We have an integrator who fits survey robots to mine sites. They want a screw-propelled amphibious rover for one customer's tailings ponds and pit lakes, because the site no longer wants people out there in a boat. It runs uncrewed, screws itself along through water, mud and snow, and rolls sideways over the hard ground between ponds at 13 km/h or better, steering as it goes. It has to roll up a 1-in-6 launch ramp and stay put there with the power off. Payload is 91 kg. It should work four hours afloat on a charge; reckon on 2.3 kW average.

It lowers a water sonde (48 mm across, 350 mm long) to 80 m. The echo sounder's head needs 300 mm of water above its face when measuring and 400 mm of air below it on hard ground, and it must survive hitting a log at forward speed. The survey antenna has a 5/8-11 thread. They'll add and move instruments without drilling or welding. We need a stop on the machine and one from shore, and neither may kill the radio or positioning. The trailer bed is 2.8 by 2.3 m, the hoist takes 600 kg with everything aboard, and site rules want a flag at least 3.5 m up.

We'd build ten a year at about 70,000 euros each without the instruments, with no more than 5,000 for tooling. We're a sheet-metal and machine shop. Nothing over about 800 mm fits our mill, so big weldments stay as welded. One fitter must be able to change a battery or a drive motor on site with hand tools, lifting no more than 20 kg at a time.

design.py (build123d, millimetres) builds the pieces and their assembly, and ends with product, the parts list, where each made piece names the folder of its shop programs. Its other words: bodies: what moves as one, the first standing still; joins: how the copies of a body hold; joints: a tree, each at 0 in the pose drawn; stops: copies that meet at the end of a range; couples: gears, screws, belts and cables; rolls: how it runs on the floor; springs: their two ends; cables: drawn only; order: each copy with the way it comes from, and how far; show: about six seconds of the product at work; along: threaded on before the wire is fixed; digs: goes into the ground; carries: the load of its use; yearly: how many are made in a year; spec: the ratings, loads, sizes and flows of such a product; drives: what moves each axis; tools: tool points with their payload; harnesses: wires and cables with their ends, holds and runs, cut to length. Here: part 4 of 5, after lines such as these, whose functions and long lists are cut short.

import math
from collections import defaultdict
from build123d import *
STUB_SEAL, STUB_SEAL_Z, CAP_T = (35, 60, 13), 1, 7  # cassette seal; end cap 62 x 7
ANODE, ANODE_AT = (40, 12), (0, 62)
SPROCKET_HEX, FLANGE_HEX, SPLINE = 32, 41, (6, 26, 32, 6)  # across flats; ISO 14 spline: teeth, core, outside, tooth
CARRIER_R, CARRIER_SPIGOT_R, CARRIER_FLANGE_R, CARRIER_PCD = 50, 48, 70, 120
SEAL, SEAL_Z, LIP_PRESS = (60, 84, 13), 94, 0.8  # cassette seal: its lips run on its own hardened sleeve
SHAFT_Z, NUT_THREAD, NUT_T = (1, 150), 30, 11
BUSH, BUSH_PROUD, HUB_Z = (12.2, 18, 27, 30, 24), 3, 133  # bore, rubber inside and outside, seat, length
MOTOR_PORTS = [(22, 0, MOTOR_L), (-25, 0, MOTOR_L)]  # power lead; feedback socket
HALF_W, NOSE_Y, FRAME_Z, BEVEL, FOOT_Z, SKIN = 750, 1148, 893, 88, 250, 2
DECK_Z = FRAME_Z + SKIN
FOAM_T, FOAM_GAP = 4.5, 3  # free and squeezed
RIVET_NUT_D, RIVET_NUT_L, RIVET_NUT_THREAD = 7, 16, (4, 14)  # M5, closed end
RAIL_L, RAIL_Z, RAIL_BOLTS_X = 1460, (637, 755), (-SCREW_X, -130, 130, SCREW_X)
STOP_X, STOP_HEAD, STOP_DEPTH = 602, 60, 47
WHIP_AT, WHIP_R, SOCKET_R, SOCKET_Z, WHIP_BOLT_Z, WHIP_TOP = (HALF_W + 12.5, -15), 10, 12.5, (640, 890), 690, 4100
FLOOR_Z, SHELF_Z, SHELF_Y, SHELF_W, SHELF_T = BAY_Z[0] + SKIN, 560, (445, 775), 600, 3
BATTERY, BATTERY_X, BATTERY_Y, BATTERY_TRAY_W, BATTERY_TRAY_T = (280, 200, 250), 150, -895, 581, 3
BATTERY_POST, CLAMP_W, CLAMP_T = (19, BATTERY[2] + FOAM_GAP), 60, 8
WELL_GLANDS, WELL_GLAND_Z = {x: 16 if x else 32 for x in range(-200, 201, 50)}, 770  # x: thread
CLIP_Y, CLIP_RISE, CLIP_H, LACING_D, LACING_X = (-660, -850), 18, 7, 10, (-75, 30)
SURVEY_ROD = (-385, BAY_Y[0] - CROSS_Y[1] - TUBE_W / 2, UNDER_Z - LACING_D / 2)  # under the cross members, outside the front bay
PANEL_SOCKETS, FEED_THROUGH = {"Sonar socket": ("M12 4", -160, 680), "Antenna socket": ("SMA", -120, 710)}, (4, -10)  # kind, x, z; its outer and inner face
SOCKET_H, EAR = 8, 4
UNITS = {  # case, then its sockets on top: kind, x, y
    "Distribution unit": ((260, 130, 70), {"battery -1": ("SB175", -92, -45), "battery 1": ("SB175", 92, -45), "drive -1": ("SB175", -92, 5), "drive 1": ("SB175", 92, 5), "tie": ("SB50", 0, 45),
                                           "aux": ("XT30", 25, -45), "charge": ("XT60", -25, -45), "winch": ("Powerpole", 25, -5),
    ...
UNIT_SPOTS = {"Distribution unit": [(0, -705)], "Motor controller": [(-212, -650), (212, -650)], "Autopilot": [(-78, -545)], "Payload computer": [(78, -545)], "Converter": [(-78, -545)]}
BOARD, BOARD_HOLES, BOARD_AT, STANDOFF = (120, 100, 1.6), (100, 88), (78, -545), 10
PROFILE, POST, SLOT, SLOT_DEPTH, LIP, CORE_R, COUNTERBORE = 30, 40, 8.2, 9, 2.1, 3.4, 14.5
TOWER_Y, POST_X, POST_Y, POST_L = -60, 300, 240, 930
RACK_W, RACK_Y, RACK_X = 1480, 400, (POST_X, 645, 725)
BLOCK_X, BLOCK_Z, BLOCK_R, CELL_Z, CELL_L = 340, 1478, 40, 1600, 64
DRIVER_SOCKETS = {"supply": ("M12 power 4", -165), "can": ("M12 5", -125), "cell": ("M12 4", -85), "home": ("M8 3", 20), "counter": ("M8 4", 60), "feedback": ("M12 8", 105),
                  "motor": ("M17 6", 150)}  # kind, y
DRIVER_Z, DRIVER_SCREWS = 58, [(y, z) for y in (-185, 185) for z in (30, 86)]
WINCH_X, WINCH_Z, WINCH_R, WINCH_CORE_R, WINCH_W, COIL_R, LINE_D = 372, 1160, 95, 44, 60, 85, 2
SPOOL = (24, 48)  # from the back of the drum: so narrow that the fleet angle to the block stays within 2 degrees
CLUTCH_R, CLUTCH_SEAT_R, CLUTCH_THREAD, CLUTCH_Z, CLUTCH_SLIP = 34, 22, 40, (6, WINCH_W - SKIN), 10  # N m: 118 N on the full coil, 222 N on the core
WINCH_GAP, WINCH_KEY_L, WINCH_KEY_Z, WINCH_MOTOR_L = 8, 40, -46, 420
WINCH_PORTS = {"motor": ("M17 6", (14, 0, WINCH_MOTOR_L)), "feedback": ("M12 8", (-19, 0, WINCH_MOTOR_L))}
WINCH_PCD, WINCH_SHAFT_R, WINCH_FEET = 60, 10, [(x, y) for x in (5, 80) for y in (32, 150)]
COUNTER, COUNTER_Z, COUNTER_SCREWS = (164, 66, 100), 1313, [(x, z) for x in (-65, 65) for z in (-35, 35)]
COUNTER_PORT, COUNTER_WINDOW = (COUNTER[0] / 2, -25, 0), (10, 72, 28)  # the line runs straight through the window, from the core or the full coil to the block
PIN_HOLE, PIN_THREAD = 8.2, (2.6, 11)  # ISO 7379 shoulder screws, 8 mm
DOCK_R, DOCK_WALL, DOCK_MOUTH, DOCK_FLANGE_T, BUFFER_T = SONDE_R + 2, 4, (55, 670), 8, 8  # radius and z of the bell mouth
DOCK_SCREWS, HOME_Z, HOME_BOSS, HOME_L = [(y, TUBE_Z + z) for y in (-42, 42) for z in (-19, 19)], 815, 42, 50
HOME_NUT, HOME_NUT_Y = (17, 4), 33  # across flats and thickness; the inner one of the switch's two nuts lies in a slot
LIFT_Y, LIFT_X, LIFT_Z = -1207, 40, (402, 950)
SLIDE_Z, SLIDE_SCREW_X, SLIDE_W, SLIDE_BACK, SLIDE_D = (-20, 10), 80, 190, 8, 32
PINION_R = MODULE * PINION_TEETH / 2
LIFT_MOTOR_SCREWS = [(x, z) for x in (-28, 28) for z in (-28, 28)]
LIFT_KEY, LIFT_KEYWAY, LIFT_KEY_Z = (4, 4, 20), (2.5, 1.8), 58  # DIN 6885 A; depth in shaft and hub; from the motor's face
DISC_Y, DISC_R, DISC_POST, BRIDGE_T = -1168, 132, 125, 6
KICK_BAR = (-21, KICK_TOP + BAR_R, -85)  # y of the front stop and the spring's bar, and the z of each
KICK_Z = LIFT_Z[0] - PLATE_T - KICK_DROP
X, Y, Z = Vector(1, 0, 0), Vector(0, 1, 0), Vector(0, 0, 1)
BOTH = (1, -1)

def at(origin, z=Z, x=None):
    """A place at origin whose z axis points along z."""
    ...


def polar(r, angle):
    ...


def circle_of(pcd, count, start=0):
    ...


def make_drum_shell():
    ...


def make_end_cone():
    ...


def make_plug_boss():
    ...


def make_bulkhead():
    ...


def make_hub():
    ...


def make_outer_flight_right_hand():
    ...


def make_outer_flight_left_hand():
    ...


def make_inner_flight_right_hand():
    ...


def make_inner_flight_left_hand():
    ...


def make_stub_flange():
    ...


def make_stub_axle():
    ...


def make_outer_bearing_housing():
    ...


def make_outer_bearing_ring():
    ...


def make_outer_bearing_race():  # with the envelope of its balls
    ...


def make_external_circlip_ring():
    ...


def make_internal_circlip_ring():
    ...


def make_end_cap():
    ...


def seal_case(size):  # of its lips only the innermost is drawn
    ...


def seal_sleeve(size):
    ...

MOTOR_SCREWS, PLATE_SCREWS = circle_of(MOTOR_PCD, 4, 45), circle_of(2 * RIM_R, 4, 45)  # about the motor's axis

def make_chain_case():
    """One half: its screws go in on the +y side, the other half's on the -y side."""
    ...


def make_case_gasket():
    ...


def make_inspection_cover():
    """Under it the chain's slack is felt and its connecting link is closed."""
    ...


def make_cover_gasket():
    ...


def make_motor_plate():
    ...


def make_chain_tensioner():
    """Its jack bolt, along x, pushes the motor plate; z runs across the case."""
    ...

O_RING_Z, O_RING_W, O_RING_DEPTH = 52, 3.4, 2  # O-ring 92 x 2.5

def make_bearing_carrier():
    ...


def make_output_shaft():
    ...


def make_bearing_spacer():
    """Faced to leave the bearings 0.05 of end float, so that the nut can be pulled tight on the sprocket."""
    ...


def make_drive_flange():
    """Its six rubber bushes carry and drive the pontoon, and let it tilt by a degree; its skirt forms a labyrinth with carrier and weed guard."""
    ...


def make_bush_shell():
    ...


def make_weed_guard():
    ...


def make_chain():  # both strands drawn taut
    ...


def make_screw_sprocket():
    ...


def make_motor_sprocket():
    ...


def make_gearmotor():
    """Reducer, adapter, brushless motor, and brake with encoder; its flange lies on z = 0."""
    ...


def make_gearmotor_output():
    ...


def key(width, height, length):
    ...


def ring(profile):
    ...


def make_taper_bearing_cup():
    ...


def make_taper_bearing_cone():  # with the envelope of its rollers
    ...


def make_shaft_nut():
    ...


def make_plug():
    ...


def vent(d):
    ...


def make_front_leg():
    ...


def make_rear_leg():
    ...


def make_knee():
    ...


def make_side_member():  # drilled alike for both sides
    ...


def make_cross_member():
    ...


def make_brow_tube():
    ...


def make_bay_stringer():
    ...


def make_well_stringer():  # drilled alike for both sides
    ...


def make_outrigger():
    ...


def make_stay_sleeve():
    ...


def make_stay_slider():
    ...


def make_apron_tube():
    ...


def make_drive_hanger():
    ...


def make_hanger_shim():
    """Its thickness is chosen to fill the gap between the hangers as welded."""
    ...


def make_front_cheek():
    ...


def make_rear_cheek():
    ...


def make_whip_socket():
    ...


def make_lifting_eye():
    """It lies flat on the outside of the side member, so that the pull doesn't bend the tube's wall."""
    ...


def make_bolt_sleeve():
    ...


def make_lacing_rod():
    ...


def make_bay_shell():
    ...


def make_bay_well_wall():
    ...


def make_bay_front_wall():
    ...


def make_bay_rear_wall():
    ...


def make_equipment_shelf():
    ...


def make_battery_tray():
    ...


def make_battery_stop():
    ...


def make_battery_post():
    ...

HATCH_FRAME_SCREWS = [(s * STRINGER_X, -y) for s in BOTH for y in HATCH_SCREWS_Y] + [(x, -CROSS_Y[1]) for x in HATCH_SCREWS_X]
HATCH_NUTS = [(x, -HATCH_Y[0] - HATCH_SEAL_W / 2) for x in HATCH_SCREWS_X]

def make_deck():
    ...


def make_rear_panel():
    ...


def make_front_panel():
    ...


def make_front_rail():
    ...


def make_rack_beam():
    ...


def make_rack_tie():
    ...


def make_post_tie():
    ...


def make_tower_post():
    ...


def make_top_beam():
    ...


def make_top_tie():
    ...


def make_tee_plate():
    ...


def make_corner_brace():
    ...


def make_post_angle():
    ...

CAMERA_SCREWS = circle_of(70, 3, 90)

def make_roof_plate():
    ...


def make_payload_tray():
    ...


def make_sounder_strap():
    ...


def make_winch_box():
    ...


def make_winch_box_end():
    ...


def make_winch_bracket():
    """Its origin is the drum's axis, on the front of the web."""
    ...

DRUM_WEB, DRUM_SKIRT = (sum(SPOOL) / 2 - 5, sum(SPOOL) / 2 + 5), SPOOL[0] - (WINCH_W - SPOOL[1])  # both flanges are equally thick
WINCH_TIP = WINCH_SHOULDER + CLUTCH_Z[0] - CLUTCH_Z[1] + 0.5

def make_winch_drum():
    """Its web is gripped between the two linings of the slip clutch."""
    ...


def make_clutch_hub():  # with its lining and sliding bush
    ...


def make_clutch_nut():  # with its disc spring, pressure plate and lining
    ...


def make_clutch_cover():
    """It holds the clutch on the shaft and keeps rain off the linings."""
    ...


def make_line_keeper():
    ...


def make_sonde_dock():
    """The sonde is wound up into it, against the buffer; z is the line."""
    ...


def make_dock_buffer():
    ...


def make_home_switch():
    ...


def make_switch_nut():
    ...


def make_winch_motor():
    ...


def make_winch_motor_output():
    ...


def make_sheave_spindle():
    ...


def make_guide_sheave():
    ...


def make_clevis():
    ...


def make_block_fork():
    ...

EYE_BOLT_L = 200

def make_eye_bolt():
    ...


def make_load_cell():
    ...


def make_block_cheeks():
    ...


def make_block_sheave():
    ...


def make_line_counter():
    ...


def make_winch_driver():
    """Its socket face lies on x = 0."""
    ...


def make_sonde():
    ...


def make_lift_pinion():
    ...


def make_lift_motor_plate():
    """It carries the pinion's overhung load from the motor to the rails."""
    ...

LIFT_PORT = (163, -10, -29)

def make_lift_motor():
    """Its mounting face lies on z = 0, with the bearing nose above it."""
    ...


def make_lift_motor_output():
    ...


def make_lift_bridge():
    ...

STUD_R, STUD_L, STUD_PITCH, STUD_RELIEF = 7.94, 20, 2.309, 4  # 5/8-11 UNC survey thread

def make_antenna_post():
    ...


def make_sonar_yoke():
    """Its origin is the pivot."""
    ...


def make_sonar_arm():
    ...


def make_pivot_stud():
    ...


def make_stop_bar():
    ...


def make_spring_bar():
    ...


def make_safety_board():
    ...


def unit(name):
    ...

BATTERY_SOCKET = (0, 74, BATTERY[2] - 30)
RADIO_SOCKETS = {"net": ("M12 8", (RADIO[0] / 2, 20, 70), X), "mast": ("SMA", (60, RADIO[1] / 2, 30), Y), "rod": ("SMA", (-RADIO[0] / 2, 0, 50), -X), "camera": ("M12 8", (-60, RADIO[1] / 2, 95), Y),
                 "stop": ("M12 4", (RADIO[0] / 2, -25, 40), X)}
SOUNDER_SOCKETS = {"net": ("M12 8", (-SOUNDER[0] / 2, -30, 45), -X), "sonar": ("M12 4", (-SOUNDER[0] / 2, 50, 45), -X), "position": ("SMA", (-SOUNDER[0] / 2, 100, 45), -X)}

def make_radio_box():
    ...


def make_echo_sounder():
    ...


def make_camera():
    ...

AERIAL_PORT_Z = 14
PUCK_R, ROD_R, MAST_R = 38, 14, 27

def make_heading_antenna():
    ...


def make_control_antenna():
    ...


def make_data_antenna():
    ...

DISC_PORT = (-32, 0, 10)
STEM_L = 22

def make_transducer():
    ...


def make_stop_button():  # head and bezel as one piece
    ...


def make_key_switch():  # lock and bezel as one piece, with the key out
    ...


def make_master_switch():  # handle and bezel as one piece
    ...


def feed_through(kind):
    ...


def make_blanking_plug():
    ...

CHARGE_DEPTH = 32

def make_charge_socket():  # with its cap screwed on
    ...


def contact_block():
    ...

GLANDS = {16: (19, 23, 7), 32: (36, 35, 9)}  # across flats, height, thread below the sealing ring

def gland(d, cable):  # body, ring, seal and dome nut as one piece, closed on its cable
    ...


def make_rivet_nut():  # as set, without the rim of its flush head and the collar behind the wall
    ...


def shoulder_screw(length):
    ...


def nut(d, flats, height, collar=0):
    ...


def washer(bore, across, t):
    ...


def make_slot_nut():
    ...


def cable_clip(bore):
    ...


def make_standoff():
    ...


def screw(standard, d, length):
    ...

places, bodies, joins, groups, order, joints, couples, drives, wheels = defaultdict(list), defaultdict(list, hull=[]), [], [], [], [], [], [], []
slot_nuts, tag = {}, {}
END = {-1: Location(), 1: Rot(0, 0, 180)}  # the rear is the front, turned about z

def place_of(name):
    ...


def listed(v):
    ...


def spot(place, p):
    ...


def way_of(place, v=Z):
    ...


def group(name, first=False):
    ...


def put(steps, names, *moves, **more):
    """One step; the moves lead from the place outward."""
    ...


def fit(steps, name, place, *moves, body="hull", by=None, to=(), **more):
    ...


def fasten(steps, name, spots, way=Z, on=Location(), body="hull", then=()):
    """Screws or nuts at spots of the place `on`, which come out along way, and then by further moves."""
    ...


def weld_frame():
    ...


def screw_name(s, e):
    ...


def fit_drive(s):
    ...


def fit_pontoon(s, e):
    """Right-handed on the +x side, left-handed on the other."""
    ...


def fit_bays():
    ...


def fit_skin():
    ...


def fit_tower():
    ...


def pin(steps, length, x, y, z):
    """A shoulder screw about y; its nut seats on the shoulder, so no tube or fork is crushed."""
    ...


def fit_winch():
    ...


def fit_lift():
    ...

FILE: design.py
def close_up():
    fit(order, "Whip", Pos(*WHIP_AT, SOCKET_Z[0]), Z * 300)
    pin(order, 25, *WHIP_AT, WHIP_BOLT_Z)
    for e in (-1, 1):
        floor = END[e] * Pos(0, BATTERY_Y, FLOOR_Z + BATTERY_TRAY_T)
        for s in BOTH:
            tag["battery", e, s] = fit(order, "Battery module", floor * Pos(s * BATTERY_X, 0, 0), Z * 400)
        steps, top = group(f"clamp {e}"), floor * Pos(0, 0, BATTERY_POST[1])
        clamp = fit(steps, "Battery clamp", top)
        for side in END.values():
            fit(steps, "Battery pad", top * side * Pos(0, 0, -FOAM_T), Z * -20, by="glue", to=[clamp])
        put(order, f"@clamp {e}", Z * 150)
        fasten(order, "Cap screw M8x20", [(0, 0, CLAMP_T)], on=top)
    for e in (-1, 1):
        fit(order, "Hatch gasket", END[e] * Pos(0, 0, DECK_Z), Z * 50, by="glue", to=["Deck-1"])
        fasten(order, "Hatch spacer", [(x, y, DECK_Z) for x, y in HATCH_FRAME_SCREWS + HATCH_NUTS], on=END[e])
        fit(order, "Hatch", END[e] * Pos(0, 0, DECK_Z + FOAM_GAP), Z * 50)
        fasten(order, "Screw M5x16", [(x, y, DECK_Z + FOAM_GAP + SKIN) for x, y in HATCH_FRAME_SCREWS + HATCH_NUTS], on=END[e])


weld_frame()
for side in BOTH:
    fit_drive(side)
    for end in (-1, 1):
        fit_pontoon(side, end)
fit_bays()
fit_skin()
fit_tower()
fit_winch()
fit_lift()
close_up()
for step in order + [step for g in groups for step in g["steps"]]:
    step["put"] = [f"@{part} with nuts" if slot_nuts.get(part) else part for part in step["put"]]
for part, nuts in slot_nuts.items():
    if nuts:
        groups.insert(0, {"group": f"{part} with nuts", "steps": [{"put": [part]}, {"put": nuts, "from": listed(way_of(place_of(part))), "travel": RACK_W}]})


# ---------------------------------------------------------------- wiring

harnesses = []

FREE_LENGTHS = {  # from each end or hold to the next
    "battery lead": [250], "controller supply": [205], "controller bus": [235], "motor cable": [229, 325], "feedback cable": [185, 305],
    "battery tie": [305, 250, 161, 161, 275, 305], "front contactor": [225], "rear contactor": [320, 275, 161, 161, 250, 300],
    "board supply": [235, 275, 161, 161, 250, 205], "autopilot network": [205, 250, 161, 161, 275, 195], "autopilot bus": [235], "converter supply": [315],
    "computer supply": [185], "stop loop": [480, 191, 185, 365], "radio stop": [310, 410, 251, 251, 375, 130], "key lead": [405, 191, 185, 300], "master lead": [390, 191, 185, 390],
    "charge lead": [635, 191, 185, 355], "lift cable": [415, 191, 185, 210], "transducer lead": [570, 180], "disc antenna lead": [750],
    "sonar cable": [500, 301, 301, 395], "position antenna": [440, 301, 301, 430], "sounder network": [220, 580], "radio network": [335, 485, 251, 251, 510, 320],
    "winch supply": [445, 390], "winch bus": [285, 460], "heading antenna": [280, 425, 251, 251, 340], "deck antenna": [275, 380, 161, 655, 240], "control antenna": [95], "data antenna": [475],
    "camera network": [77], "winch motor cable": [745], "winch feedback cable": [690], "line counter cable": [635], "load cell cable": [325, 221, 285], "home switch lead": [285]}
CAN = [("CANH", "white", 0.05), ("CANL", "blue", 0.05)]
PHASES, BRAKE = list(zip("UVW", ("brown", "black", "grey"))), [("BRAKE+", "red 0.75 mm2", 0.5), ("BRAKE-", "blue 0.75 mm2", 0.5)]
COLOURS = ("white", "brown", "green", "yellow", "grey", "pink", "blue", "red")
CONTROL, NETWORK, THICK_COAX, COAX, THIN_COAX = ("4x0.34 screened twisted-pair cable", 5.8), ("Cat6", 5.8), ("coax", 6.1), ("coax", 5), ("coax", 3)
PINOUTS = {  # the pin of each net, in sockets with a standard order
    "M12 5": {"RUN": 2, "COIL": 3, "GND": 3, "CANH": 4, "CANL": 5},  # CiA 303-1
    "M12 power 4": {"+48V": 1, "GND": 3},  # IEC 61076-2-111
    "M8 4": {"+24V": 1, "VIN": 1, "A": 2, "CANH": 2, "GND": 3, "B": 4, "CANL": 4},  # IEC 61076-2-104
    "M8 3": {"+24V": 1, "GND": 3, "HOME": 4, "ENABLE": 4}}  # IEC 60947-5-2; it has no pin 2


def signals(*nets):
    return [(net, colour, 0.05) for net, colour in zip(nets, COLOURS)]


FEEDBACK, LOOP = (("8x0.14 screened cable", 5.8), signals("+5V", "GND", "HALL1", "HALL2", "HALL3", "A", "B", "TEMP")), ("4x0.5 cable", 5.7)


def supply(net, amps):
    return [(net, "red", amps), ("GND", "black", amps)]


def end_on(part, kind, p, way=Z, proud=SOCKET_H, **more):
    place = place_of(part)
    return {"on": part, "by": kind, "at": listed(spot(place, Vector(p) + way * proud)), "out": listed(way_of(place, way)), "row": listed(way_of(place * at(p, way), X)), **more}


def port(name, e, use, x=None, **more):
    size, sockets = UNITS[name]
    kind, u, v = sockets[use]
    return end_on(tag[name, e, UNIT_SPOTS[name][0][0] if x is None else x], kind, (u, v, size[2]), **more)


def board_plug(ref, **more):
    return {"board": "Safety board-1", "ref": ref, **more}


def driver_port(use):
    return end_on("Winch driver-1", DRIVER_SOCKETS[use][0], (0, DRIVER_SOCKETS[use][1], DRIVER_Z), -X)


def through(*gland_tag):
    place = place_of(tag[gland_tag])
    return {"by": tag[gland_tag], "at": listed(spot(place, Z * 8)), "along": listed(way_of(place))}


def across_well(x):
    rod = min(LACING_X, key=lambda r: abs(r - x))
    side = math.copysign(1, x - rod)
    beside = rod + side * (LACING_D / 2 + (10.2 if WELL_GLANDS[x] > 16 else 3.3))
    return [through("well", x, -1), *[tied(tag["rod", rod], (beside, y + 10 * side, WELL_GLAND_Z), Y) for y in (-160, 0, 160)], through("well", x, 1)]


def to_nose(use):
    """Along the side wall, clear of the batteries."""
    return [{"by": clip, "at": listed(spot(place_of(clip), Z * CLIP_H)), "along": listed(Y)} for clip in tag["clips", use]] + [through("nose", use)]


def on_roof(use):
    clip = tag["roof clip", use]
    return {"by": clip, "at": listed(spot(place_of(clip), Z * CLIP_H)), "along": listed(Y)}


def tied(part, p, along=Z):
    return {"tie": part, "at": listed(p), "along": listed(along)}


def up_post(s, e, side, heights):
    return [tied(tag["post", s, e], Vector(s * POST_X, TOWER_Y + e * POST_Y, z) + side * (POST / 2 + 3.2)) for z in heights]


def link(name, a, way, b, cable, cores=(), where=""):
    """One cable, or a twisted pair of single wires, from end a by holds and points to end b."""
    lengths, holds = iter(FREE_LENGTHS[name]), {}
    run = ["a", next(lengths)]
    for step in way:
        if isinstance(step, dict):
            holds[f"h{len(holds) + 1}"] = step
            run += [f"h{len(holds)}", next(lengths)]
        else:
            run.append(listed(step))
    threaded = {"fitted_in_place": True} if any("by" in hold for hold in holds.values()) else {}
    if isinstance(cable, str):
        content = {"wires": [[net, f"a.{k}", f"b.{k}", f"{cable} {colour}", amps] for k, (net, colour, amps) in enumerate(cores, 1)]}
    else:
        pins = {"cores": [[net, *[str(PINOUTS.get(end.get("by"), {}).get(net, k)) for end in (a, b)], colour, amps] for k, (net, colour, amps) in enumerate(cores, 1)]} if cores else {}
        content = {"cables": [{"kind": cable[0], "d": cable[1], "from": "a", "to": "b", **pins}]}
    harnesses.append({"name": f"{where} {name}".strip().capitalize(), "after": "@clamp 1" if name == "battery lead" else "Disc antenna-1", "holds": holds, "runs": [run + ["b"]], **content,
                      "ends": {"a": {**a, **threaded}, "b": b}})


def wire_drive(e, s):
    """s is the side as seen in the front bay."""
    x, side, bay = s * UNIT_SPOTS["Motor controller"][1][0], -e * s, lambda *p: spot(END[e], p)
    motor, where = tag["motor", side, e], screw_name(side, e)
    blue, grey = [f"{colour} housings mate only with {colour}" for colour in ("blue", "grey")]
    link("battery lead", end_on(tag["battery", e, s], "SB175", BATTERY_SOCKET, keyed=blue), [bay(s * 120, -785, 850)], port("Distribution unit", e, f"battery {s}", keyed=blue),
         "16 mm2 silicone", supply("BAT+", 63), where)
    link("controller supply", port("Distribution unit", e, f"drive {s}", keyed=grey), [bay(s * 150, -685, 745)], port("Motor controller", e, "supply", x, keyed=grey),
         "16 mm2 silicone", supply("+48V", 56), where)
    link("controller bus", port("Distribution unit", e, f"can {s}"), [bay(s * 155, -612, 730)], port("Motor controller", e, "can", x), CONTROL, CAN + [("GND", "black", 0.05)], where)
    link("motor cable", port("Motor controller", e, "power", x, pitch=10), [through("power", side, e)], end_on(motor, "lead", MOTOR_PORTS[0]), ("3x10+2x0.75 screened silicone cable", 19.5),
         [(net, colour, 49) for net, colour in PHASES] + BRAKE, where)
    link("feedback cable", port("Motor controller", e, "feedback", x), [through("feedback", side, e)], end_on(motor, "M12 8", MOTOR_PORTS[1]), *FEEDBACK, where)


def wire_bays():
    front, rear, computer = [lambda use, name=name, e=e: port(name, e, use) for name, e in (("Distribution unit", -1), ("Distribution unit", 1), ("Payload computer", 1))]
    coil = [("RUN", "brown", 0.15), ("COIL", "black", 0.15), *CAN]
    control = ("6x0.25 screened twisted-pair cable", 6.1), coil + [("MASTER1", "red", 0.1), ("MASTER2", "pink", 0.1)]
    link("battery tie", front("tie"), across_well(0), rear("tie"), ("2x16 cable", 20), supply("BAT+", 45))
    link("front contactor", board_plug("J3"), [(46, -620, 725)], front("control"), *control)
    link("rear contactor", board_plug("J4"), [(25, -555, 700), *across_well(-50)], rear("control"), *control)
    link("board supply", board_plug("J1"), across_well(50), port("Converter", 1, "board"), ("2x0.5 cable", 5.4), supply("VIN", 2.2))
    link("autopilot network", port("Autopilot", -1, "net"), across_well(-100), computer("net"), NETWORK)
    link("autopilot bus", board_plug("J7", keyed="it alone has a single row"), [(35, -535, 668)], port("Autopilot", -1, "bus"), CONTROL, supply("+24V", 0.3) + CAN)
    link("converter supply", rear("aux"), [(30, 700, 730)], port("Converter", 1, "in"), "1 mm2 silicone", supply("AUX+", 5))
    link("computer supply", port("Converter", 1, "computer"), [(18, 505, 705)], computer("supply"), ("2x0.5 cable", 5.4), supply("+24V", 3))
    link("stop loop", board_plug("J2"), [(190, -500, 790), *to_nose("stop"), (360, -1085, 808), (540, -1050, 780)], end_on("Emergency stop contacts-1", "lead", Z * -STOP_DEPTH, -Z, 0), LOOP,
         [("+24V", "red", 1.8), ("LOOP1", "brown", 1.8), ("LOOP2", "blue", 0.3), ("COIL", "black", 0.3)])
    link("radio stop", board_plug("J9"), [(150, -530, 730), through("well", 200, -1), (225, -325, 870), (280, -340, 1000), *up_post(1, -1, -Y, (1100, 1350, 1600)), (265, -385, 1820), (245, -345, 1895), on_roof("stop"), (210, -255, 1915)],
         end_on("Radio box-1", *RADIO_SOCKETS["stop"]), LOOP, [("LOOP1", "brown", 1.8), ("LOOP2", "blue", 0.3), ("RUN", "red", 1.8), ("RETURN", "black", 0.3)])
    link("key lead", port("Converter", 1, "key"), [(200, 520, 800), *to_nose("key"), (345, 1085, 800), (460, 1045, 750)],
         end_on("Key switch contacts-1", "lead", Z * -STOP_DEPTH, -Z, 0), ("2x0.5 cable", 5.4), signals("ENABLE", "GND"))
    link("master lead", rear("master"), [(180, 590, 795), *to_nose("master"), (345, 1080, 745), (520, 1035, 705)], end_on("Master switch contacts-1", "lead", Z * -STOP_DEPTH, -Z, 0), LOOP,
         [(f"MASTER{k}", colour, 0.1) for k, colour in enumerate(("red", "brown", "blue", "black"), 1)])
    link("charge lead", rear("charge"), [(-20, 710, 850), (-240, 575, 845), *to_nose("charge"), (-365, 1098, 795), (-485, 1045, 755)],
         end_on("Charge socket-1", "lead", Z * -CHARGE_DEPTH, -Z, 0), ("2x2.5 cable", 8.8), supply("CHARGE+", 16))
    link("lift cable", board_plug("J6"), [(210, -515, 750), *to_nose("lift"), (290, -1105, 725)], end_on("Lift motor-1", "M12 8", LIFT_PORT, X), ("8x0.25 cable", 6.3),
         [("LIFT1", "red", 1.3), ("LIFT2", "black", 1.3), *signals("+5V", "GND", "ENCA", "ENCB", "TOP", "BOTTOM")])
    link("sounder network", computer("sounder"), [through("well", -150, 1), (-170, 100, 900)], end_on("Echo sounder-1", *SOUNDER_SOCKETS["net"]), NETWORK)
    link("radio network", computer("radio"), [(40, 535, 745), through("well", 150, 1), (230, 240, 880), *up_post(1, 1, -X, (1100, 1350, 1600)), (265, 255, 1840), (255, 190, 1935), on_roof("net"), (215, -150, 1945)],
         end_on("Radio box-1", *RADIO_SOCKETS["net"]), NETWORK)
    link("winch supply", front("winch"), [(100, -650, 790), through("well", 150, -1), (170, -270, 890)], driver_port("supply"), ("2x1 cable", 5.9), supply("+48V", 9))
    link("winch bus", board_plug("J5"), [through("well", 100, -1), (130, -230, 890)], driver_port("can"), CONTROL, coil)


def wire_survey():
    """Transducer and disc antenna unplug at the front panel; behind it their cables pass outside the bay to the sounder."""
    outside, inside = [lambda name, k=k: end_on(f"{name}-1", PANEL_SOCKETS[name][0], Z * FEED_THROUGH[k], Z * BOTH[k]) for k in (0, 1)]
    along_rod = lambda s: [tied(tag["survey rod"], Vector(SURVEY_ROD[0], y + 10 * s, SURVEY_ROD[2]) - X.rotate(Axis.Y, -30 - 25 * s) * 8.2, Y) for y in (-350, -650, -950)]
    sonar = ("4x0.25 screened twisted-pair flex cable", 5.4), signals("LOW+", "LOW-", "HIGH+", "HIGH-")
    link("transducer lead", outside("Sonar socket"), [(-220, -1320, 620), (-200, -1270, 430), tied("Stop bar-1", (-44, LIFT_Y + KICK_BAR[0] - 8.1, KICK_Z + KICK_BAR[1]), X), (10, LIFT_Y - 40, KICK_Z - 15)],
         end_on("Sonar transducer-1", "lead", Z * STEM_L, Z, 0), *sonar)
    link("disc antenna lead", outside("Antenna socket"), [(-190, -1300, 810), (-200, -1225, 1030)], end_on("Disc antenna-1", "SMA", DISC_PORT, -X), COAX)
    link("sonar cable", end_on("Echo sounder-1", *SOUNDER_SOCKETS["sonar"]), [(-235, -125, 890), (-330, -170, 795), *along_rod(-1), (-330, -1075, 745), (-205, -1045, 685)], inside("Sonar socket"), *sonar)
    link("position antenna", end_on("Echo sounder-1", *SOUNDER_SOCKETS["position"]), [(-250, -175, 890), (-320, -220, 805), *along_rod(1), (-310, -1075, 790), (-165, -1060, 720)], inside("Antenna socket"), COAX)


def wire_tower():
    aerial_port = lambda part, r: end_on(part, "SMA", (r + 1, 0, AERIAL_PORT_Z), X)
    link("heading antenna", port("Autopilot", -1, "antenna 1"), [through("well", -150, -1), (-190, -325, 870), (-275, -340, 1000), *up_post(-1, -1, -Y, (1100, 1350, 1600)), (-335, -360, 1820)],
         aerial_port(tag["Heading antenna"], PUCK_R), THICK_COAX)
    on_rod = [tied(tag["rod", LACING_X[0]], (LACING_X[0], y, WELL_GLAND_Z + LACING_D / 2 + 3.3), Y) for y in (-80, 80)]
    on_deck = [{"by": clip, "at": listed(spot(place_of(clip), Z * CLIP_H)), "along": listed(Y)} for clip in tag["deck clips"]]
    link("deck antenna", port("Autopilot", -1, "antenna 2"), [through("well", -200, -1), (-160, -240, 795), *on_rod, (-200, 260, 880), (-320, 340, 955), *on_deck],
         aerial_port(tag["deck puck"], PUCK_R), THICK_COAX)
    link("control antenna", end_on("Radio box-1", *RADIO_SOCKETS["rod"]), [], aerial_port("Control antenna-1", ROD_R), THIN_COAX)
    link("data antenna", end_on("Radio box-1", *RADIO_SOCKETS["mast"]), [], aerial_port("Data antenna-1", MAST_R), COAX)
    link("camera network", end_on("Radio box-1", *RADIO_SOCKETS["camera"]), [], end_on("Camera-1", "M12 8", (0, 0, 0)), NETWORK)
    link("winch motor cable", driver_port("motor"), [(205, 170, 1020), (220, 430, 1130), (315, 560, 1160)], end_on("Winch motor-1", *WINCH_PORTS["motor"]), ("5x1.5 screened cable", 9.3),
         [(net, colour, 9) for net, colour in PHASES] + BRAKE)
    link("winch feedback cable", driver_port("feedback"), [(225, 110, 1050), (240, 420, 1165), (300, 510, 1175)], end_on("Winch motor-1", *WINCH_PORTS["feedback"]), *FEEDBACK)
    link("line counter cable", driver_port("counter"), [(260, 5, 1025), (285, 45, 1078), (400, 60, 1090), (550, 0, 1220)], end_on("Line counter-1", "M8 4", COUNTER_PORT, X), CONTROL, signals("+24V", "GND", "A", "B"))
    link("load cell cable", driver_port("cell"), [(255, -190, 1060), *up_post(1, -1, Y, (1230, 1450))], end_on("Load cell-1", "lead", Y * -24, -Y, 0), CONTROL, signals("EXC+", "EXC-", "SIG+", "SIG-"))
    link("home switch lead", driver_port("home"), [(255, -20, 950), (225, 60, 860)], end_on("Home switch-1", "lead", Z * (DOCK_R + 0.5 + HOME_L), Z, 0), ("3x0.34 cable", 4.7),
         [("+24V", "brown", 0.05), ("GND", "blue", 0.05), ("HOME", "black", 0.05)])


for end in (-1, 1):
    for side in BOTH:
        wire_drive(end, side)
wire_bays()
wire_survey()
wire_tower()


def thread(d, pitch, start, end, male=False):
    return {"male": male, "d": d, "pitch": pitch, "from": listed(start), "to": listed(end)}


def tapped(d, pitch, spots, reach):
    return [thread(d, pitch, p, Vector(p) + reach) for p in spots]


def made(material, finish, *names, **more):
    return {name: {"folder": name.lower().replace(" ", "_"), "material": material, "finish": finish, **more} for name in names}


def bought(what, material, finish, grams, threads=None):
    return {"bought": what, "material": material, "finish": finish, "grams": grams, **({"threads": threads} if threads else {})}


def locking(kind, size):
    """The small screws hold plastics and hatches, so they take a patch in place of a liquid."""
    return "" if kind == "Nut" else " with nylon patch" if kind == "Screw" and size[:2] in ("M3", "M5") else " with thread lock"


SHEET, BAR, SECTION, STAINLESS, STEEL = "aluminium 5052-H32", "aluminium 6061-T6", "aluminium 6063-T6", "stainless steel 316", "steel C45"
GEARMOTOR = "sealed brushless planetary gear motor 48 V 2 kW 3000 rpm, 16:1, 96 N m, splined shaft ISO 14 6 x 26 x 32, with encoder, thermistor and spring brake 10 N m"
WINCH_MOTOR = "sealed brushless planetary gear motor 48 V 350 W 3000 rpm, 80:1, 60 N m, with Hall sensors, encoder, thermistor and spring brake 2 N m"
LIFT_MOTOR = "sealed self-locking worm gear motor 24 V 30 W, 13 rpm, 8.5 N m, with encoder and end switches"
CLUTCH = f"friction torque limiter 68 x 52, bore 20, rustproof, 5 to 20 N m, set to {CLUTCH_SLIP} N m"
TAPER, OUTER, BLOCK = "taper roller bearing 30208, 40 x 80 x 19.75", "self-aligning ball bearing 2206-2RS, 30 x 62 x 20", "swivel pulley block 80 mm with M8 stud"
SHAFT_CASSETTE, STUB_CASSETTE = ["cassette seal {} x {} x {} for mud and water, NBR, with hardened stainless sleeve".format(*size) for size in (SEAL, STUB_SEAL)]
COUPLING_BUSH = "bonded rubber bush 12 x 30 x 24/30, 60 Shore A, stainless sleeves"
STOP = "emergency stop button 22 mm, 60 mm head, twist release, 2 NC, sealed block with lead"
KEY_SWITCH = "panel key switch 22 mm, 2 positions, maintained, key free in both, 1 NO, sealed block with lead"
MASTER_SWITCH = "rotary master switch 22 mm, padlockable red handle, 2 poles, 60 V DC 6 A, sealed block with lead"
STUD_M16 = [thread(16, 1.5, (0, 0, 0), (0, 0, -9), True)]
STUD_M10 = [thread(10, 1, (0, 0, 0), (0, 0, -8), True)]
STANDARDS = {"Screw": "ISO7380", "Cap screw": "ISO4762", "Bolt": "ISO4017", "Set screw": "ISO4026", "Nut": "ISO7040"}

pieces = {
    **made(SHEET, "aluminium", "Drum shell", "End cone", "Bulkhead", "Outer flight right hand", "Inner flight right hand", "Outer flight left hand", "Inner flight left hand",
           "Roof plate", "Battery clamp", "Winch bracket", "Clevis", "Hanger shim", "Inspection cover", "Clutch cover"),
    **made(SHEET, "white paint", "Deck", "Hatch", "Front panel", "Rear panel", "Front cheek", "Rear cheek", "Drive hanger", "Bay shell", "Bay well wall", "Bay front wall", "Bay rear wall",
           "Equipment shelf", "Battery tray", "Battery stop", "Lift bridge", "Lifting eye"),
    **made(SHEET, "#c9ced6 paint", "Winch box", "Winch box end"),
    **made(SHEET, "black paint", "Tee plate", "Corner brace", "Post angle", "Payload tray", "Sonar yoke", "Sonar arm"),
    **made(SHEET, "#9c1f14 paint", "Sounder strap"),
    **made(BAR, "white paint", "Front leg", "Rear leg", "Knee", "Side member", "Cross member", "Apron tube", "Brow tube", "Bay stringer", "Well stringer", "Outrigger", "Whip socket", "Battery post",
           "Bolt sleeve", "Lacing rod"),
    **made(BAR, "white paint", "Antenna post", threads=[thread(2 * STUD_R, STUD_PITCH, Z * (DISC_POST + STUD_RELIEF), Z * (DISC_POST + STUD_L), True)]),
    **made(BAR, "aluminium", "Hub", "Plug boss", "Chain case", "Bearing carrier", "Weed guard", "Winch drum", "Block fork", "Stay slider",
           "Motor plate", "Chain tensioner", "Drive flange", "Stub flange"),
    **made(BAR, "black anodised aluminium", "Outer bearing housing"),
    **made(BAR, "black paint", "Stay sleeve", "Stop bar", "Spring bar"),
    **made(SECTION, "black anodised aluminium", "Front rail", "Rack beam", "Rack tie", "Post tie", "Tower post", "Top beam", "Top tie", "Lift upright"),
    **made(STAINLESS, "stainless steel", "Output shaft", "Stub axle", "Bearing spacer", "Sheave spindle", "Pivot stud", "Lift rack", "Line keeper"),
    **made("stainless steel 304", "stainless steel", "Return spring"),
    **made("phosphor bronze", "bronze", "Lift pinion"),
    **made("acetal (POM)", "black plastic", "Guide sheave", "Lift guide", "Spring arbor"),
    **made("PA12", "black plastic", "Sonde dock"),
    **made("rubber EPDM", "black rubber", "Dock buffer"),
    **made("rubber NBR", "black rubber", "Case gasket", "Cover gasket"),
    **made("foam", "black rubber", "Hatch gasket", "Battery pad"),  # closed-cell EPDM, self-adhesive
    **made("FR4", "green plastic", "Safety board"),
    **made(SHEET, "aluminium", "Lift motor plate"),
    "Gearmotor": bought(GEARMOTOR, BAR, "aluminium", 15200, tapped(8, 1.25, MOTOR_SCREWS, Z * 20)),
    "Gearmotor output": bought(GEARMOTOR, STEEL, "steel", 800),
    "Chain": bought("roller chain 12B-1, simplex, 66 pitches", "steel", "grey steel", 1500),
    "Screw sprocket": bought("sprocket 12B-1, 24 teeth, hexagon bore 32", STEEL, "steel", 1650),
    "Motor sprocket": bought("sprocket 12B-1, 15 teeth, splined bore ISO 14 6 x 26 x 32", STEEL, "steel", 780, tapped(8, 1.25, [(0, SPLINE[2] / 2, 22)], Y * 16)),
    "Winch key": bought("parallel key DIN6885 A 6 x 6 x 40", STAINLESS, "stainless steel", 11),
    "Clutch hub": bought(CLUTCH, STAINLESS, "stainless steel", 620, [thread(CLUTCH_THREAD, 1.5, Z * CLUTCH_Z[0], Z * (DRUM_WEB[0] + 2), True)]),
    "Clutch nut": bought(CLUTCH, STAINLESS, "stainless steel", 270, tapped(CLUTCH_THREAD, 1.5, [Z * (CLUTCH_Z[0] + 3)], Z * 10)),
    "Home switch": bought("inductive proximity switch M12x1, 6 mm range, 24 V, IP68, with lead", STAINLESS, "stainless steel", 35, [thread(12, 1, Z * (DOCK_R + 0.5), Z * (DOCK_R + 0.5 + HOME_L), True)]),
    "Switch nut": bought("thin nut M12x1, 17 across flats", STAINLESS, "stainless steel", 4, [thread(12, 1, (0, 0, 0), Z * HOME_NUT[1])]),
    "Taper bearing cup": bought(TAPER, "bearing steel 100Cr6", "ground steel", 139),
    "Taper bearing cone": bought(TAPER, "bearing steel 100Cr6", "ground steel", 281),
    "Shaft seal": bought(SHAFT_CASSETTE, "rubber NBR", "black rubber", 80),
    "Shaft seal sleeve": bought(SHAFT_CASSETTE, "stainless steel 420", "bright steel", 55),
    "Stub seal": bought(STUB_CASSETTE, "rubber NBR", "black rubber", 50),
    "Stub seal sleeve": bought(STUB_CASSETTE, "stainless steel 420", "bright steel", 35),
    "Bush shell": bought(COUPLING_BUSH, STAINLESS, "stainless steel", 26),
    "Bush rubber": bought(COUPLING_BUSH, "rubber CR", "black rubber", 10),
    "Bush core": bought(COUPLING_BUSH, STAINLESS, "stainless steel", 33),
    "Carrier O-ring": {"bought": "ORING 92x2.5", "material": "rubber FKM"},
    "Motor O-ring": {"bought": "ORING 125x2.5", "material": "rubber FKM"},
    "Plate O-ring": {"bought": "ORING 145x2.5", "material": "rubber FKM"},
    "Shaft nut": bought("self-locking shaft nut GUK 30 x 1.5", STEEL, "zinc steel", 55, tapped(NUT_THREAD, 1.5, [(0, 0)], Z * NUT_T)),
    "Outer bearing race": bought(OUTER, "bearing steel 100Cr6", "ground steel", 175),
    "Outer bearing ring": bought(OUTER, "bearing steel 100Cr6", "ground steel", 85),
    "Shaft circlip": {**bought("shaft circlip DIN 471 30 x 1.5, groove 28.6 x 1.6", "spring steel", "blackened spring steel", 3.2), "flexible": True},
    "Bore circlip": {**bought("bore circlip DIN 472 62 x 2, groove 65 x 2.15", "spring steel", "blackened spring steel", 12), "flexible": True},
    "End cap": bought("bore sealing cap 62 x 7, NBR on steel", "rubber NBR", "black rubber", 28),
    "Anode": bought("sacrificial disc anode 40 x 12, aluminium-zinc-indium", "aluminium 1050-H14", "aluminium", 41),
    "Plug": bought("screw plug DIN908 M10x1, anodised aluminium, with thread sealant", BAR, "aluminium", 3, STUD_M10),
    "Breather": bought("gearbox breather M10x1 with membrane", STAINLESS, "stainless steel", 12, STUD_M10),
    "Bay vent": bought("pressure equalising vent M16 x 1.5, IP68", "PA6", "black plastic", 6, STUD_M16),
    "Burst vent": bought("battery enclosure burst vent M40 x 1.5, opens at 0.1 bar, IP68", "PA6", "black plastic", 26, [thread(40, 1.5, Z * 0, Z * -8, True)]),
    "Blanking plug": bought("blanking plug M16 x 1.5 with sealing ring, nylon, IP68", "PA6", "black plastic", 4, STUD_M16),
    "Dowel": {"bought": "ISO2338 6x20"},
    "Battery module": bought("lithium polymer battery module 48 V 48 Ah, 2300 Wh, sealed, with protection board, fuse and thermistor", "ABS", "dark grey plastic", 14500),
    "Distribution unit": bought("power distribution unit 48 V 150 A with remote battery isolator, a fuse to each socket, precharge, contactor and CAN junction", BAR, "dark grey paint", 1600),
    "Motor controller": bought("brushless motor controller 48 V 70 A, 140 A peak, with CAN and brake output", BAR, "#27427c paint", 900),
    "Autopilot": bought("autopilot with dual-antenna GNSS and inertial navigation, 24 V 6 W", BAR, "#b8401f paint", 350),
    "Payload computer": bought("fanless payload computer with PoE network switch, 24 V 45 W", BAR, "black paint", 650),
    "Converter": bought("DC-DC converter 48 V to 24 V 200 W with enable input and two outputs fused at 4 A", BAR, "aluminium", 600),
    "Winch driver": bought("sealed winch motor driver 48 V 15 A with isolated CAN and enable input, brake output, and Hall, encoder, load cell and home inputs", BAR, "dark grey paint", 1300, tapped(5, 0.8, [(0, y, z) for y, z in DRIVER_SCREWS], X * 10)),
    "Winch motor": bought(WINCH_MOTOR, BAR, "aluminium", 5200, tapped(6, 1, circle_of(WINCH_PCD, 4, 45), Z * 12)),
    "Winch motor output": bought(WINCH_MOTOR, STAINLESS, "stainless steel", 220, tapped(8, 1.25, [Z * WINCH_TIP], Z * 22)),
    "Winch line": bought("braided UHMWPE line 2 mm, 4 kN, 100 m", "cord", "dark grey fabric", 240),
    "Line counter": bought("line counter with measuring wheel and pinch roller on a swinging arm, encoder, 24 V 1 W", "ASA", "black plastic", 800, tapped(5, 0.8, [(x, 0, z) for x, z in COUNTER_SCREWS], Y * -10)),
    "Block cheeks": bought(BLOCK, STAINLESS, "stainless steel", 380, [thread(8, 1.25, Z * (CELL_Z - CELL_L / 2 - BLOCK_Z), Z * (CELL_Z - 20 - BLOCK_Z), True)]),
    "Block sheave": bought(BLOCK, "acetal (POM)", "grey plastic", 120),
    "Load cell": bought("in-line tension load cell 5 kN, M8, IP68", STAINLESS, "stainless steel", 260, [t for s in BOTH for t in tapped(8, 1.25, [Z * s * CELL_L / 2], Z * s * -15)]),
    "Eye bolt": bought("eye bolt DIN444 B M8 x 200, 8.8, zinc flake", STEEL, "zinc steel", 90, [thread(8, 1.25, Z * (40 - EYE_BOLT_L), Z * -EYE_BOLT_L, True)]),
    "Jam nut": {"bought": "ISO4035 M8", "material": STAINLESS, "finish": "stainless steel"},
    "Hatch spacer": bought("spacer 5.3 x 10 x 3, aluminium", BAR, "aluminium", 0.5),
    "Rivet nut": bought("closed-end blind rivet nut M5, reduced head, sheet 0.5-3, stainless", STAINLESS, "stainless steel", 2.6, tapped(5, 0.8, [Z * -RIVET_NUT_THREAD[0]], Z * (RIVET_NUT_THREAD[0] - RIVET_NUT_THREAD[1]))),
    **{f"Shoulder screw 8x{length}": bought(f"shoulder screw 8 x {length}, M6, ISO 7379, stainless", STAINLESS, "stainless steel", grams, [thread(6, 1, *[Z * -(length + z) for z in PIN_THREAD], True)])
       for length, grams in ((25, 17), (30, 19), (40, 23))},
    "Sonde": bought("logging water quality sonde, 48 x 350, with stainless top cap", "PVC", "#2c5d9b plastic", 1300),
    "Lift motor": bought(LIFT_MOTOR, BAR, "aluminium", 1400, tapped(5, 0.8, LIFT_MOTOR_SCREWS, Z * -12)),
    "Lift motor output": bought(LIFT_MOTOR, STAINLESS, "stainless steel", 75),
    "Lift key": bought("parallel key DIN6885 A {} x {} x {}".format(*LIFT_KEY), STAINLESS, "stainless steel", 2.4),
    "Sonar transducer": bought("echo sounder transducer 33 and 200 kHz with M16 stem", "PVC", "black plastic", 450, [thread(16, 1.5, Z * 0, Z * STEM_L, True)]),
    "Echo sounder": bought("survey echo sounder with GNSS receiver in a sealed case, PoE 10 W", "ASA", "#e3b512 plastic", 3700),
    "Radio box": bought("sealed radio 900 MHz and 2.4 GHz with remote stop receiver whose two safety contacts open without its heartbeat, PoE 12 W", "ASA", "#c3c5cf plastic", 1100),
    "Camera": bought("dome camera IP67, PoE 4 W", "PC", "black plastic", 500, tapped(5, 0.8, CAMERA_SCREWS, Z * -12)),
    "Disc antenna": bought("GNSS survey antenna, 5/8-11 mount", "ASA", "white plastic", 750, tapped(2 * STUD_R, STUD_PITCH, [(0, 0)], Z * (STUD_L + 3))),
    "Heading antenna": bought("GNSS puck antenna, M16 stud", "ASA", "light grey plastic", 190, STUD_M16),
    "Control antenna": bought("900 MHz rod antenna, M16 stud", "ASA", "black plastic", 120, STUD_M16),
    "Data antenna": bought("2.4 GHz omnidirectional antenna, M16 stud", "ASA", "white plastic", 450, STUD_M16),
    "Whip": bought("glass fibre marker whip 3.5 m", "glass fibre", "#e6e8d2 plastic", 950),
    "Emergency stop button": bought(STOP, "PA6", "red plastic", 50, [thread(22, 1.5, Z * -0.5, Z * -13, True)]),
    "Emergency stop contacts": bought(STOP, "PA6", "grey plastic", 35, tapped(22, 1.5, [Z * -SKIN], Z * -11)),
    "Key switch": bought(KEY_SWITCH, "PA6", "black plastic", 36, [thread(22, 1.5, Z * -0.5, Z * -13, True)]),
    "Key switch contacts": bought(KEY_SWITCH, "PA6", "grey plastic", 35, tapped(22, 1.5, [Z * -SKIN], Z * -11)),
    "Master switch": bought(MASTER_SWITCH, "PA6", "red plastic", 60, [thread(22, 1.5, Z * -0.5, Z * -13, True)]),
    "Master switch contacts": bought(MASTER_SWITCH, "PA6", "grey plastic", 40, tapped(22, 1.5, [Z * -SKIN], Z * -11)),
    "Sonar socket": bought("panel feed-through M12, 4 poles, screened, M16 x 1.5, IP68", STAINLESS, "stainless steel", 28, STUD_M16),
    "Antenna socket": bought("panel feed-through SMA, M16 x 1.5, IP68", STAINLESS, "stainless steel", 24, STUD_M16),
    "Charge socket": bought("sealed two-pole panel socket M25, 60 V 25 A, with cap and lead", "PA6", "black plastic", 45, [thread(25, 1.5, Z * 0, Z * -10, True)]),
    **{name: bought(f"dome gland M{d} x 1.5, cable {cable} mm, nylon, IP68", "PA6", "black plastic", grams, [thread(d, 1.5, Z * 0, Z * -GLANDS[d][2], True)])
       for name, d, cable, grams in (("Nylon gland M16", 16, "4.5 to 10", 7), ("Charge gland", 16, "4.5 to 10", 7), ("Nylon gland M32", 32, "11 to 21", 32))},
    "Lock nut M16": bought("hex lock nut M16x1.5, 19 across flats, 2.8 high", STAINLESS, "stainless steel", 3, tapped(16, 1.5, [(0, 0)], Z * 2.8)),
    "Lock nut M25": bought("hex lock nut M25x1.5, 30 across flats, 3.5 high", STAINLESS, "stainless steel", 8, tapped(25, 1.5, [(0, 0)], Z * 3.5)),
    "Lock nut M32": bought("hex lock nut M32x1.5, 36 across flats, 4 high", STAINLESS, "stainless steel", 10, tapped(32, 1.5, [(0, 0)], Z * 4)),
    "Lock nut M40": bought("hex lock nut M40x1.5, 46 across flats, 4.5 high", STAINLESS, "stainless steel", 20, tapped(40, 1.5, [(0, 0)], Z * 4.5)),
    "Slot nut": bought("hammer nut for profile 30, slot 8, M6, stainless", STAINLESS, "stainless steel", 3.2, tapped(6, 1, [Z * 1.6], Z * -5.8)),
    "Standoff": bought("hexagon standoff M3 x 10, male and female", STAINLESS, "stainless steel", 2, [thread(3, 0.5, Z * 0, Z * -6, True), *tapped(3, 0.5, [Z * STANDOFF], Z * -7)]),
    "Washer M8": bought("large washer ISO7093 M8", STAINLESS, "stainless steel", 6),
    "Charge clip": bought("self-adhesive cable clip for 9 mm cable, nylon", "PA6", "black plastic", 2),
    "Cable clip": bought("self-adhesive cable clip for 6 mm cable, nylon", "PA6", "black plastic", 2),
    "Washer M6": bought("large washer ISO7093 M6", STAINLESS, "stainless steel", 3),
    **{name: {"bought": f"{STANDARDS[kind]} {size}" + locking(kind, size), "material": STAINLESS, "finish": "stainless steel"}
       for name in places for kind, _, size in [name.rpartition(" ")] if kind in STANDARDS and size[0] == "M"}}


def hinge(name, on, x, z, **more):
    return {"name": name, "type": "hinge", "on": on, "moves": name, "at": [x, TOWER_Y, z], "axis": [0, 1, 0], **more}


def over(body, x, z, r, angle):
    """Where the line lies on a sheave or on the drum, and the way that it runs there."""
    c, s = polar(1, angle)
    return [body, listed((x + r * c, TOWER_Y, z + r * s)), listed((-s, 0, c))]


LIFT_RANGE = [RAIL_Z[1] - SLIDE_Z[0] - LIFT_Z[1], RAIL_Z[0] - SLIDE_Z[1] - LIFT_Z[0]]
PINION_RANGE = [math.degrees(z / PINION_R) for z in LIFT_RANGE]
LINE_PER_DEGREE, DEPTH = math.radians(COIL_R), 80000


def copies(name, piece):
    return [piece.moved(place) for place in places[name]]


if __name__ == "__main__":
    assembly = Compound(children=[
        *copies("Side member", make_side_member()),  # Side member
        *copies("Knee", make_knee()),  # Knee
        *copies("Front leg", make_front_leg()),  # Front leg
        *copies("Front cheek", make_front_cheek()),  # Front cheek
        *copies("Rear leg", make_rear_leg()),  # Rear leg
        *copies("Rear cheek", make_rear_cheek()),  # Rear cheek
        *copies("Bolt sleeve", make_bolt_sleeve()),  # Bolt sleeve
        *copies("Whip socket", make_whip_socket()),  # Whip socket
        *copies("Lifting eye", make_lifting_eye()),  # Lifting eye
        *copies("Bay shell", make_bay_shell()),  # Bay shell
        *copies("Battery tray", make_battery_tray()),  # Battery tray
        *copies("Battery stop", make_battery_stop()),  # Battery stop
        *copies("Battery post", make_battery_post()),  # Battery post
        *copies("Equipment shelf", make_equipment_shelf()),  # Equipment shelf
        *copies("Bay well wall", make_bay_well_wall()),  # Bay well wall
        *copies("Bay front wall", make_bay_front_wall()),  # Bay front wall
        *copies("Bay rear wall", make_bay_rear_wall()),  # Bay rear wall
        *copies("Cross member", make_cross_member()),  # Cross member
        *copies("Well stringer", make_well_stringer()),  # Well stringer
        *copies("Bay stringer", make_bay_stringer()),  # Bay stringer
        *copies("Outrigger", make_outrigger()),  # Outrigger
        *copies("Apron tube", make_apron_tube()),  # Apron tube
        *copies("Brow tube", make_brow_tube()),  # Brow tube
        *copies("Drive hanger", make_drive_hanger()),  # Drive hanger
        *copies("Lacing rod", make_lacing_rod()),  # Lacing rod
        *copies("Rivet nut", make_rivet_nut()),  # Rivet nut
        *copies("Bearing carrier", make_bearing_carrier()),  # Bearing carrier
        *copies("Taper bearing cup", make_taper_bearing_cup()),  # Taper bearing cup
        *copies("Taper bearing cone", make_taper_bearing_cone()),  # Taper bearing cone
        *copies("Bearing spacer", make_bearing_spacer()),  # Bearing spacer
        *copies("Shaft seal", seal_case(SEAL)),  # Shaft seal
        *copies("Shaft seal sleeve", seal_sleeve(SEAL)),  # Shaft seal sleeve
        *copies("Carrier O-ring", Torus(CARRIER_SPIGOT_R - O_RING_DEPTH + 1.25, 1.25)),  # Carrier O-ring
        *copies("Gearmotor", make_gearmotor()),  # Gearmotor
        *copies("Gearmotor output", make_gearmotor_output()),  # Gearmotor output
        *copies("Motor plate", make_motor_plate()),  # Motor plate
        *copies("Chain case", make_chain_case()),  # Chain case
        *copies("Cap screw M8x20", screw("ISO4762", 8, 20)),  # Cap screw M8x20
        *copies("Plug", make_plug()),  # Plug
        *copies("Breather", vent(10)),  # Breather
        *copies("Weed guard", make_weed_guard()),  # Weed guard
        *copies("Set screw M5x5", screw("ISO4026", 5, 5)),  # Set screw M5x5
        *copies("Output shaft", make_output_shaft()),  # Output shaft
        *copies("Screw sprocket", make_screw_sprocket()),  # Screw sprocket
        *copies("Shaft nut", make_shaft_nut()),  # Shaft nut
        *copies("Motor O-ring", Torus(125 / 2 + 1.25, 1.25)),  # Motor O-ring
        *copies("Plate O-ring", Torus(145 / 2 + 1.25, 1.25)),  # Plate O-ring
        *copies("Motor sprocket", make_motor_sprocket()),  # Motor sprocket
        *copies("Set screw M8x16", screw("ISO4026", 8, 16)),  # Set screw M8x16
        *copies("Chain", make_chain()),  # Chain
        *copies("Chain tensioner", make_chain_tensioner()),  # Chain tensioner
        *copies("Bolt M6x40", screw("ISO4017", 6, 40)),  # Bolt M6x40
        *copies("Cap screw M6x30", screw("ISO4762", 6, 30)),  # Cap screw M6x30
        *copies("Cover gasket", make_cover_gasket()),  # Cover gasket
        *copies("Inspection cover", make_inspection_cover()),  # Inspection cover
        *copies("Dowel", ring([(0, 0), (2.5, 0), (3, 1), (3, 19), (2.5, 20), (0, 20)])),  # Dowel
        *copies("Case gasket", make_case_gasket()),  # Case gasket
        *copies("Cap screw M6x70", screw("ISO4762", 6, 70)),  # Cap screw M6x70
        *copies("Hanger shim", make_hanger_shim()),  # Hanger shim
        *copies("Cap screw M8x25", screw("ISO4762", 8, 25)),  # Cap screw M8x25
        *copies("Drum shell", make_drum_shell()),  # Drum shell
        *copies("Bulkhead", make_bulkhead()),  # Bulkhead
        *copies("End cone", make_end_cone()),  # End cone
        *copies("Hub", make_hub()),  # Hub
        *copies("Outer flight right hand", make_outer_flight_right_hand()),  # Outer flight right hand
        *copies("Inner flight right hand", make_inner_flight_right_hand()),  # Inner flight right hand
        *copies("Plug boss", make_plug_boss()),  # Plug boss
        *copies("Drive flange", make_drive_flange()),  # Drive flange
        *copies("Bush shell", make_bush_shell()),  # Bush shell
        *copies("Bush rubber", washer(*BUSH[1:3], BUSH[4])),  # Bush rubber
        *copies("Bush core", washer(*BUSH[:2], BUSH[4] + 2 * BUSH_PROUD)),  # Bush core
        *copies("Bolt M12x50", screw("ISO4017", 12, 50)),  # Bolt M12x50
        *copies("Cap screw M10x55", screw("ISO4762", 10, 55)),  # Cap screw M10x55
        *copies("Outer bearing housing", make_outer_bearing_housing()),  # Outer bearing housing
        *copies("Outer bearing ring", make_outer_bearing_ring()),  # Outer bearing ring
        *copies("Outer bearing race", make_outer_bearing_race()),  # Outer bearing race
        *copies("Stub seal", seal_case(STUB_SEAL)),  # Stub seal
        *copies("Stub seal sleeve", seal_sleeve(STUB_SEAL)),  # Stub seal sleeve
        *copies("Shaft circlip", make_external_circlip_ring()),  # Shaft circlip
        *copies("Bore circlip", make_internal_circlip_ring()),  # Bore circlip
        *copies("End cap", make_end_cap()),  # End cap
        *copies("Stub flange", make_stub_flange()),  # Stub flange
        *copies("Anode", washer(6.5, *ANODE)),  # Anode
        *copies("Stub axle", make_stub_axle()),  # Stub axle
        *copies("Bolt M12x30", screw("ISO4017", 12, 30)),  # Bolt M12x30
        *copies("Outer flight left hand", make_outer_flight_left_hand()),  # Outer flight left hand
        *copies("Inner flight left hand", make_inner_flight_left_hand()),  # Inner flight left hand

        *copies("Nylon gland M32", gland(32, 20)),  # Nylon gland M32
        *copies("Lock nut M32", nut(32, 36, 4)),  # Lock nut M32
        *copies("Burst vent", vent(40)),  # Burst vent
        *copies("Lock nut M40", nut(40, 46, 4.5)),  # Lock nut M40
        *copies("Blanking plug", make_blanking_plug()),  # Blanking plug
        *copies("Lock nut M25", nut(25, 30, 3.5)),  # Lock nut M25
        *copies("Nylon gland M16", gland(16, 6.3)),  # Nylon gland M16
        *copies("Lock nut M16", nut(16, 19, 2.8)),  # Lock nut M16
        *copies("Distribution unit", unit("Distribution unit")),  # Distribution unit
        *copies("Screw M5x16", screw("ISO7380", 5, 16)),  # Screw M5x16
        *copies("Motor controller", unit("Motor controller")),  # Motor controller
        *copies("Autopilot", unit("Autopilot")),  # Autopilot
        *copies("Cable clip", cable_clip(6.3)),  # Cable clip
        *copies("Bay vent", vent(16)),  # Bay vent
        *copies("Payload computer", unit("Payload computer")),  # Payload computer
        *copies("Converter", unit("Converter")),  # Converter
        *copies("Charge gland", gland(16, 9)),  # Charge gland
        *copies("Charge clip", cable_clip(9)),  # Charge clip
        *copies("Standoff", make_standoff()),  # Standoff
        *copies("Safety board", make_safety_board()),  # Safety board
        *copies("Screw M3x6", screw("ISO7380", 3, 6)),  # Screw M3x6
        *copies("Front panel", make_front_panel()),  # Front panel
        *copies("Emergency stop button", make_stop_button()),  # Emergency stop button
        *copies("Emergency stop contacts", contact_block()),  # Emergency stop contacts
        *copies("Lift motor plate", make_lift_motor_plate()),  # Lift motor plate
        *copies("Lift motor", make_lift_motor()),  # Lift motor
        *copies("Lift motor output", make_lift_motor_output()),  # Lift motor output
        *copies("Screw M5x10", screw("ISO7380", 5, 10)),  # Screw M5x10
        *copies("Lift key", key(*LIFT_KEY)),  # Lift key
        *copies("Lift pinion", make_lift_pinion()),  # Lift pinion
        *copies("Set screw M5x6", screw("ISO4026", 5, 6)),  # Set screw M5x6
        *copies("Rear panel", make_rear_panel()),  # Rear panel
        *copies("Key switch", make_key_switch()),  # Key switch
        *copies("Key switch contacts", contact_block()),  # Key switch contacts
        *copies("Master switch", make_master_switch()),  # Master switch
        *copies("Master switch contacts", contact_block()),  # Master switch contacts
        *copies("Sonar socket", feed_through("M12")),  # Sonar socket
        *copies("Antenna socket", feed_through("SMA")),  # Antenna socket
        *copies("Charge socket", make_charge_socket()),  # Charge socket
        *copies("Screw M5x12", screw("ISO7380", 5, 12)),  # Screw M5x12
        *copies("Front rail", make_front_rail()),  # Front rail
        *copies("Cap screw M8x100", screw("ISO4762", 8, 100)),  # Cap screw M8x100
        *copies("Nut M8", nut(8, 13, 6.8, 9.2)),  # Nut M8
        *copies("Screw M8x40", screw("ISO7380", 8, 40)),  # Screw M8x40
        *copies("Screw M8x35", screw("ISO7380", 8, 35)),  # Screw M8x35
        *copies("Deck", make_deck()),  # Deck
        *copies("Roof plate", make_roof_plate()),  # Roof plate
        *copies("Radio box", make_radio_box()),  # Radio box
        *copies("Nut M5", nut(5, 8, 4.7, 6.2)),  # Nut M5
        *copies("Camera", make_camera()),  # Camera
        *copies("Heading antenna", make_heading_antenna()),  # Heading antenna
        *copies("Control antenna", make_control_antenna()),  # Control antenna
        *copies("Data antenna", make_data_antenna()),  # Data antenna
        *copies("Top beam", make_top_beam()),  # Top beam
        *copies("Top tie", make_top_tie()),  # Top tie
        *copies("Clevis", make_clevis()),  # Clevis
        *copies("Slot nut", make_slot_nut()),  # Slot nut
        *copies("Screw M6x10", screw("ISO7380", 6, 10)),  # Screw M6x10
        *copies("Block fork", make_block_fork()),  # Block fork
        *copies("Screw M6x16", screw("ISO7380", 6, 16)),  # Screw M6x16
        *copies("Rack beam", make_rack_beam()),  # Rack beam
        *copies("Post tie", make_post_tie()),  # Post tie
        *copies("Rack tie", make_rack_tie()),  # Rack tie
        *copies("Tower post", make_tower_post()),  # Tower post
        *copies("Post angle", make_post_angle()),  # Post angle
        *copies("Screw M6x12", screw("ISO7380", 6, 12)),  # Screw M6x12
        *copies("Tee plate", make_tee_plate()),  # Tee plate
        *copies("Corner brace", make_corner_brace()),  # Corner brace
        *copies("Payload tray", make_payload_tray()),  # Payload tray
        *copies("Echo sounder", make_echo_sounder()),  # Echo sounder
        *copies("Sounder strap", make_sounder_strap()),  # Sounder strap
        *copies("Winch box", make_winch_box()),  # Winch box
        *copies("Winch box end", make_winch_box_end()),  # Winch box end
        *copies("Winch bracket", make_winch_bracket()),  # Winch bracket
        *copies("Screw M8x20", screw("ISO7380", 8, 20)),  # Screw M8x20
        *copies("Winch driver", make_winch_driver()),  # Winch driver
        *copies("Winch motor", make_winch_motor()),  # Winch motor
        *copies("Winch motor output", make_winch_motor_output()),  # Winch motor output
        *copies("Winch key", key(6, 6, WINCH_KEY_L)),  # Winch key
        *copies("Winch drum", make_winch_drum()),  # Winch drum
        *copies("Clutch hub", make_clutch_hub()),  # Clutch hub
        *copies("Clutch nut", make_clutch_nut()),  # Clutch nut
        *copies("Clutch cover", make_clutch_cover()),  # Clutch cover
        *copies("Line keeper", make_line_keeper()),  # Line keeper
        *copies("Washer M8", washer(8.4, 24, 2)),  # Washer M8
        *copies("Winch line", washer(2 * WINCH_CORE_R, 2 * COIL_R, SPOOL[1] - SPOOL[0])),  # Winch line
        *copies("Line counter", make_line_counter()),  # Line counter
        *copies("Sheave spindle", make_sheave_spindle()),  # Sheave spindle
        *copies("Guide sheave", make_guide_sheave()),  # Guide sheave
        *copies("Washer M6", washer(6.4, 18, 1.6)),  # Washer M6
        *copies("Stay sleeve", make_stay_sleeve()),  # Stay sleeve
        *copies("Stay slider", make_stay_slider()),  # Stay slider
        *copies("Shoulder screw 8x30", shoulder_screw(30)),  # Shoulder screw 8x30
        *copies("Nut M6", nut(6, 10, 5.2, 7)),  # Nut M6
        *copies("Shoulder screw 8x40", shoulder_screw(40)),  # Shoulder screw 8x40
        *copies("Block cheeks", make_block_cheeks()),  # Block cheeks
        *copies("Block sheave", make_block_sheave()),  # Block sheave
        *copies("Load cell", make_load_cell()),  # Load cell
        *copies("Eye bolt", make_eye_bolt()),  # Eye bolt
        *copies("Jam nut", nut(8, 13, 4)),  # Jam nut
        *copies("Sonde", make_sonde()),  # Sonde
        *copies("Sonde dock", make_sonde_dock()),  # Sonde dock
        *copies("Dock buffer", make_dock_buffer()),  # Dock buffer
        *copies("Home switch", make_home_switch()),  # Home switch
        *copies("Switch nut", make_switch_nut()),  # Switch nut
        *copies("Screw M5x20", screw("ISO7380", 5, 20)),  # Screw M5x20
        *copies("Sonar arm", make_sonar_arm()),  # Sonar arm
        *copies("Spring bar", make_spring_bar()),  # Spring bar
        *copies("Sonar transducer", make_transducer()),  # Sonar transducer
        *copies("Pivot stud", make_pivot_stud()),  # Pivot stud
        *copies("Sonar yoke", make_sonar_yoke()),  # Sonar yoke
        *copies("Stop bar", make_stop_bar()),  # Stop bar
        *copies("Lift bridge", make_lift_bridge()),  # Lift bridge
        *copies("Antenna post", make_antenna_post()),  # Antenna post
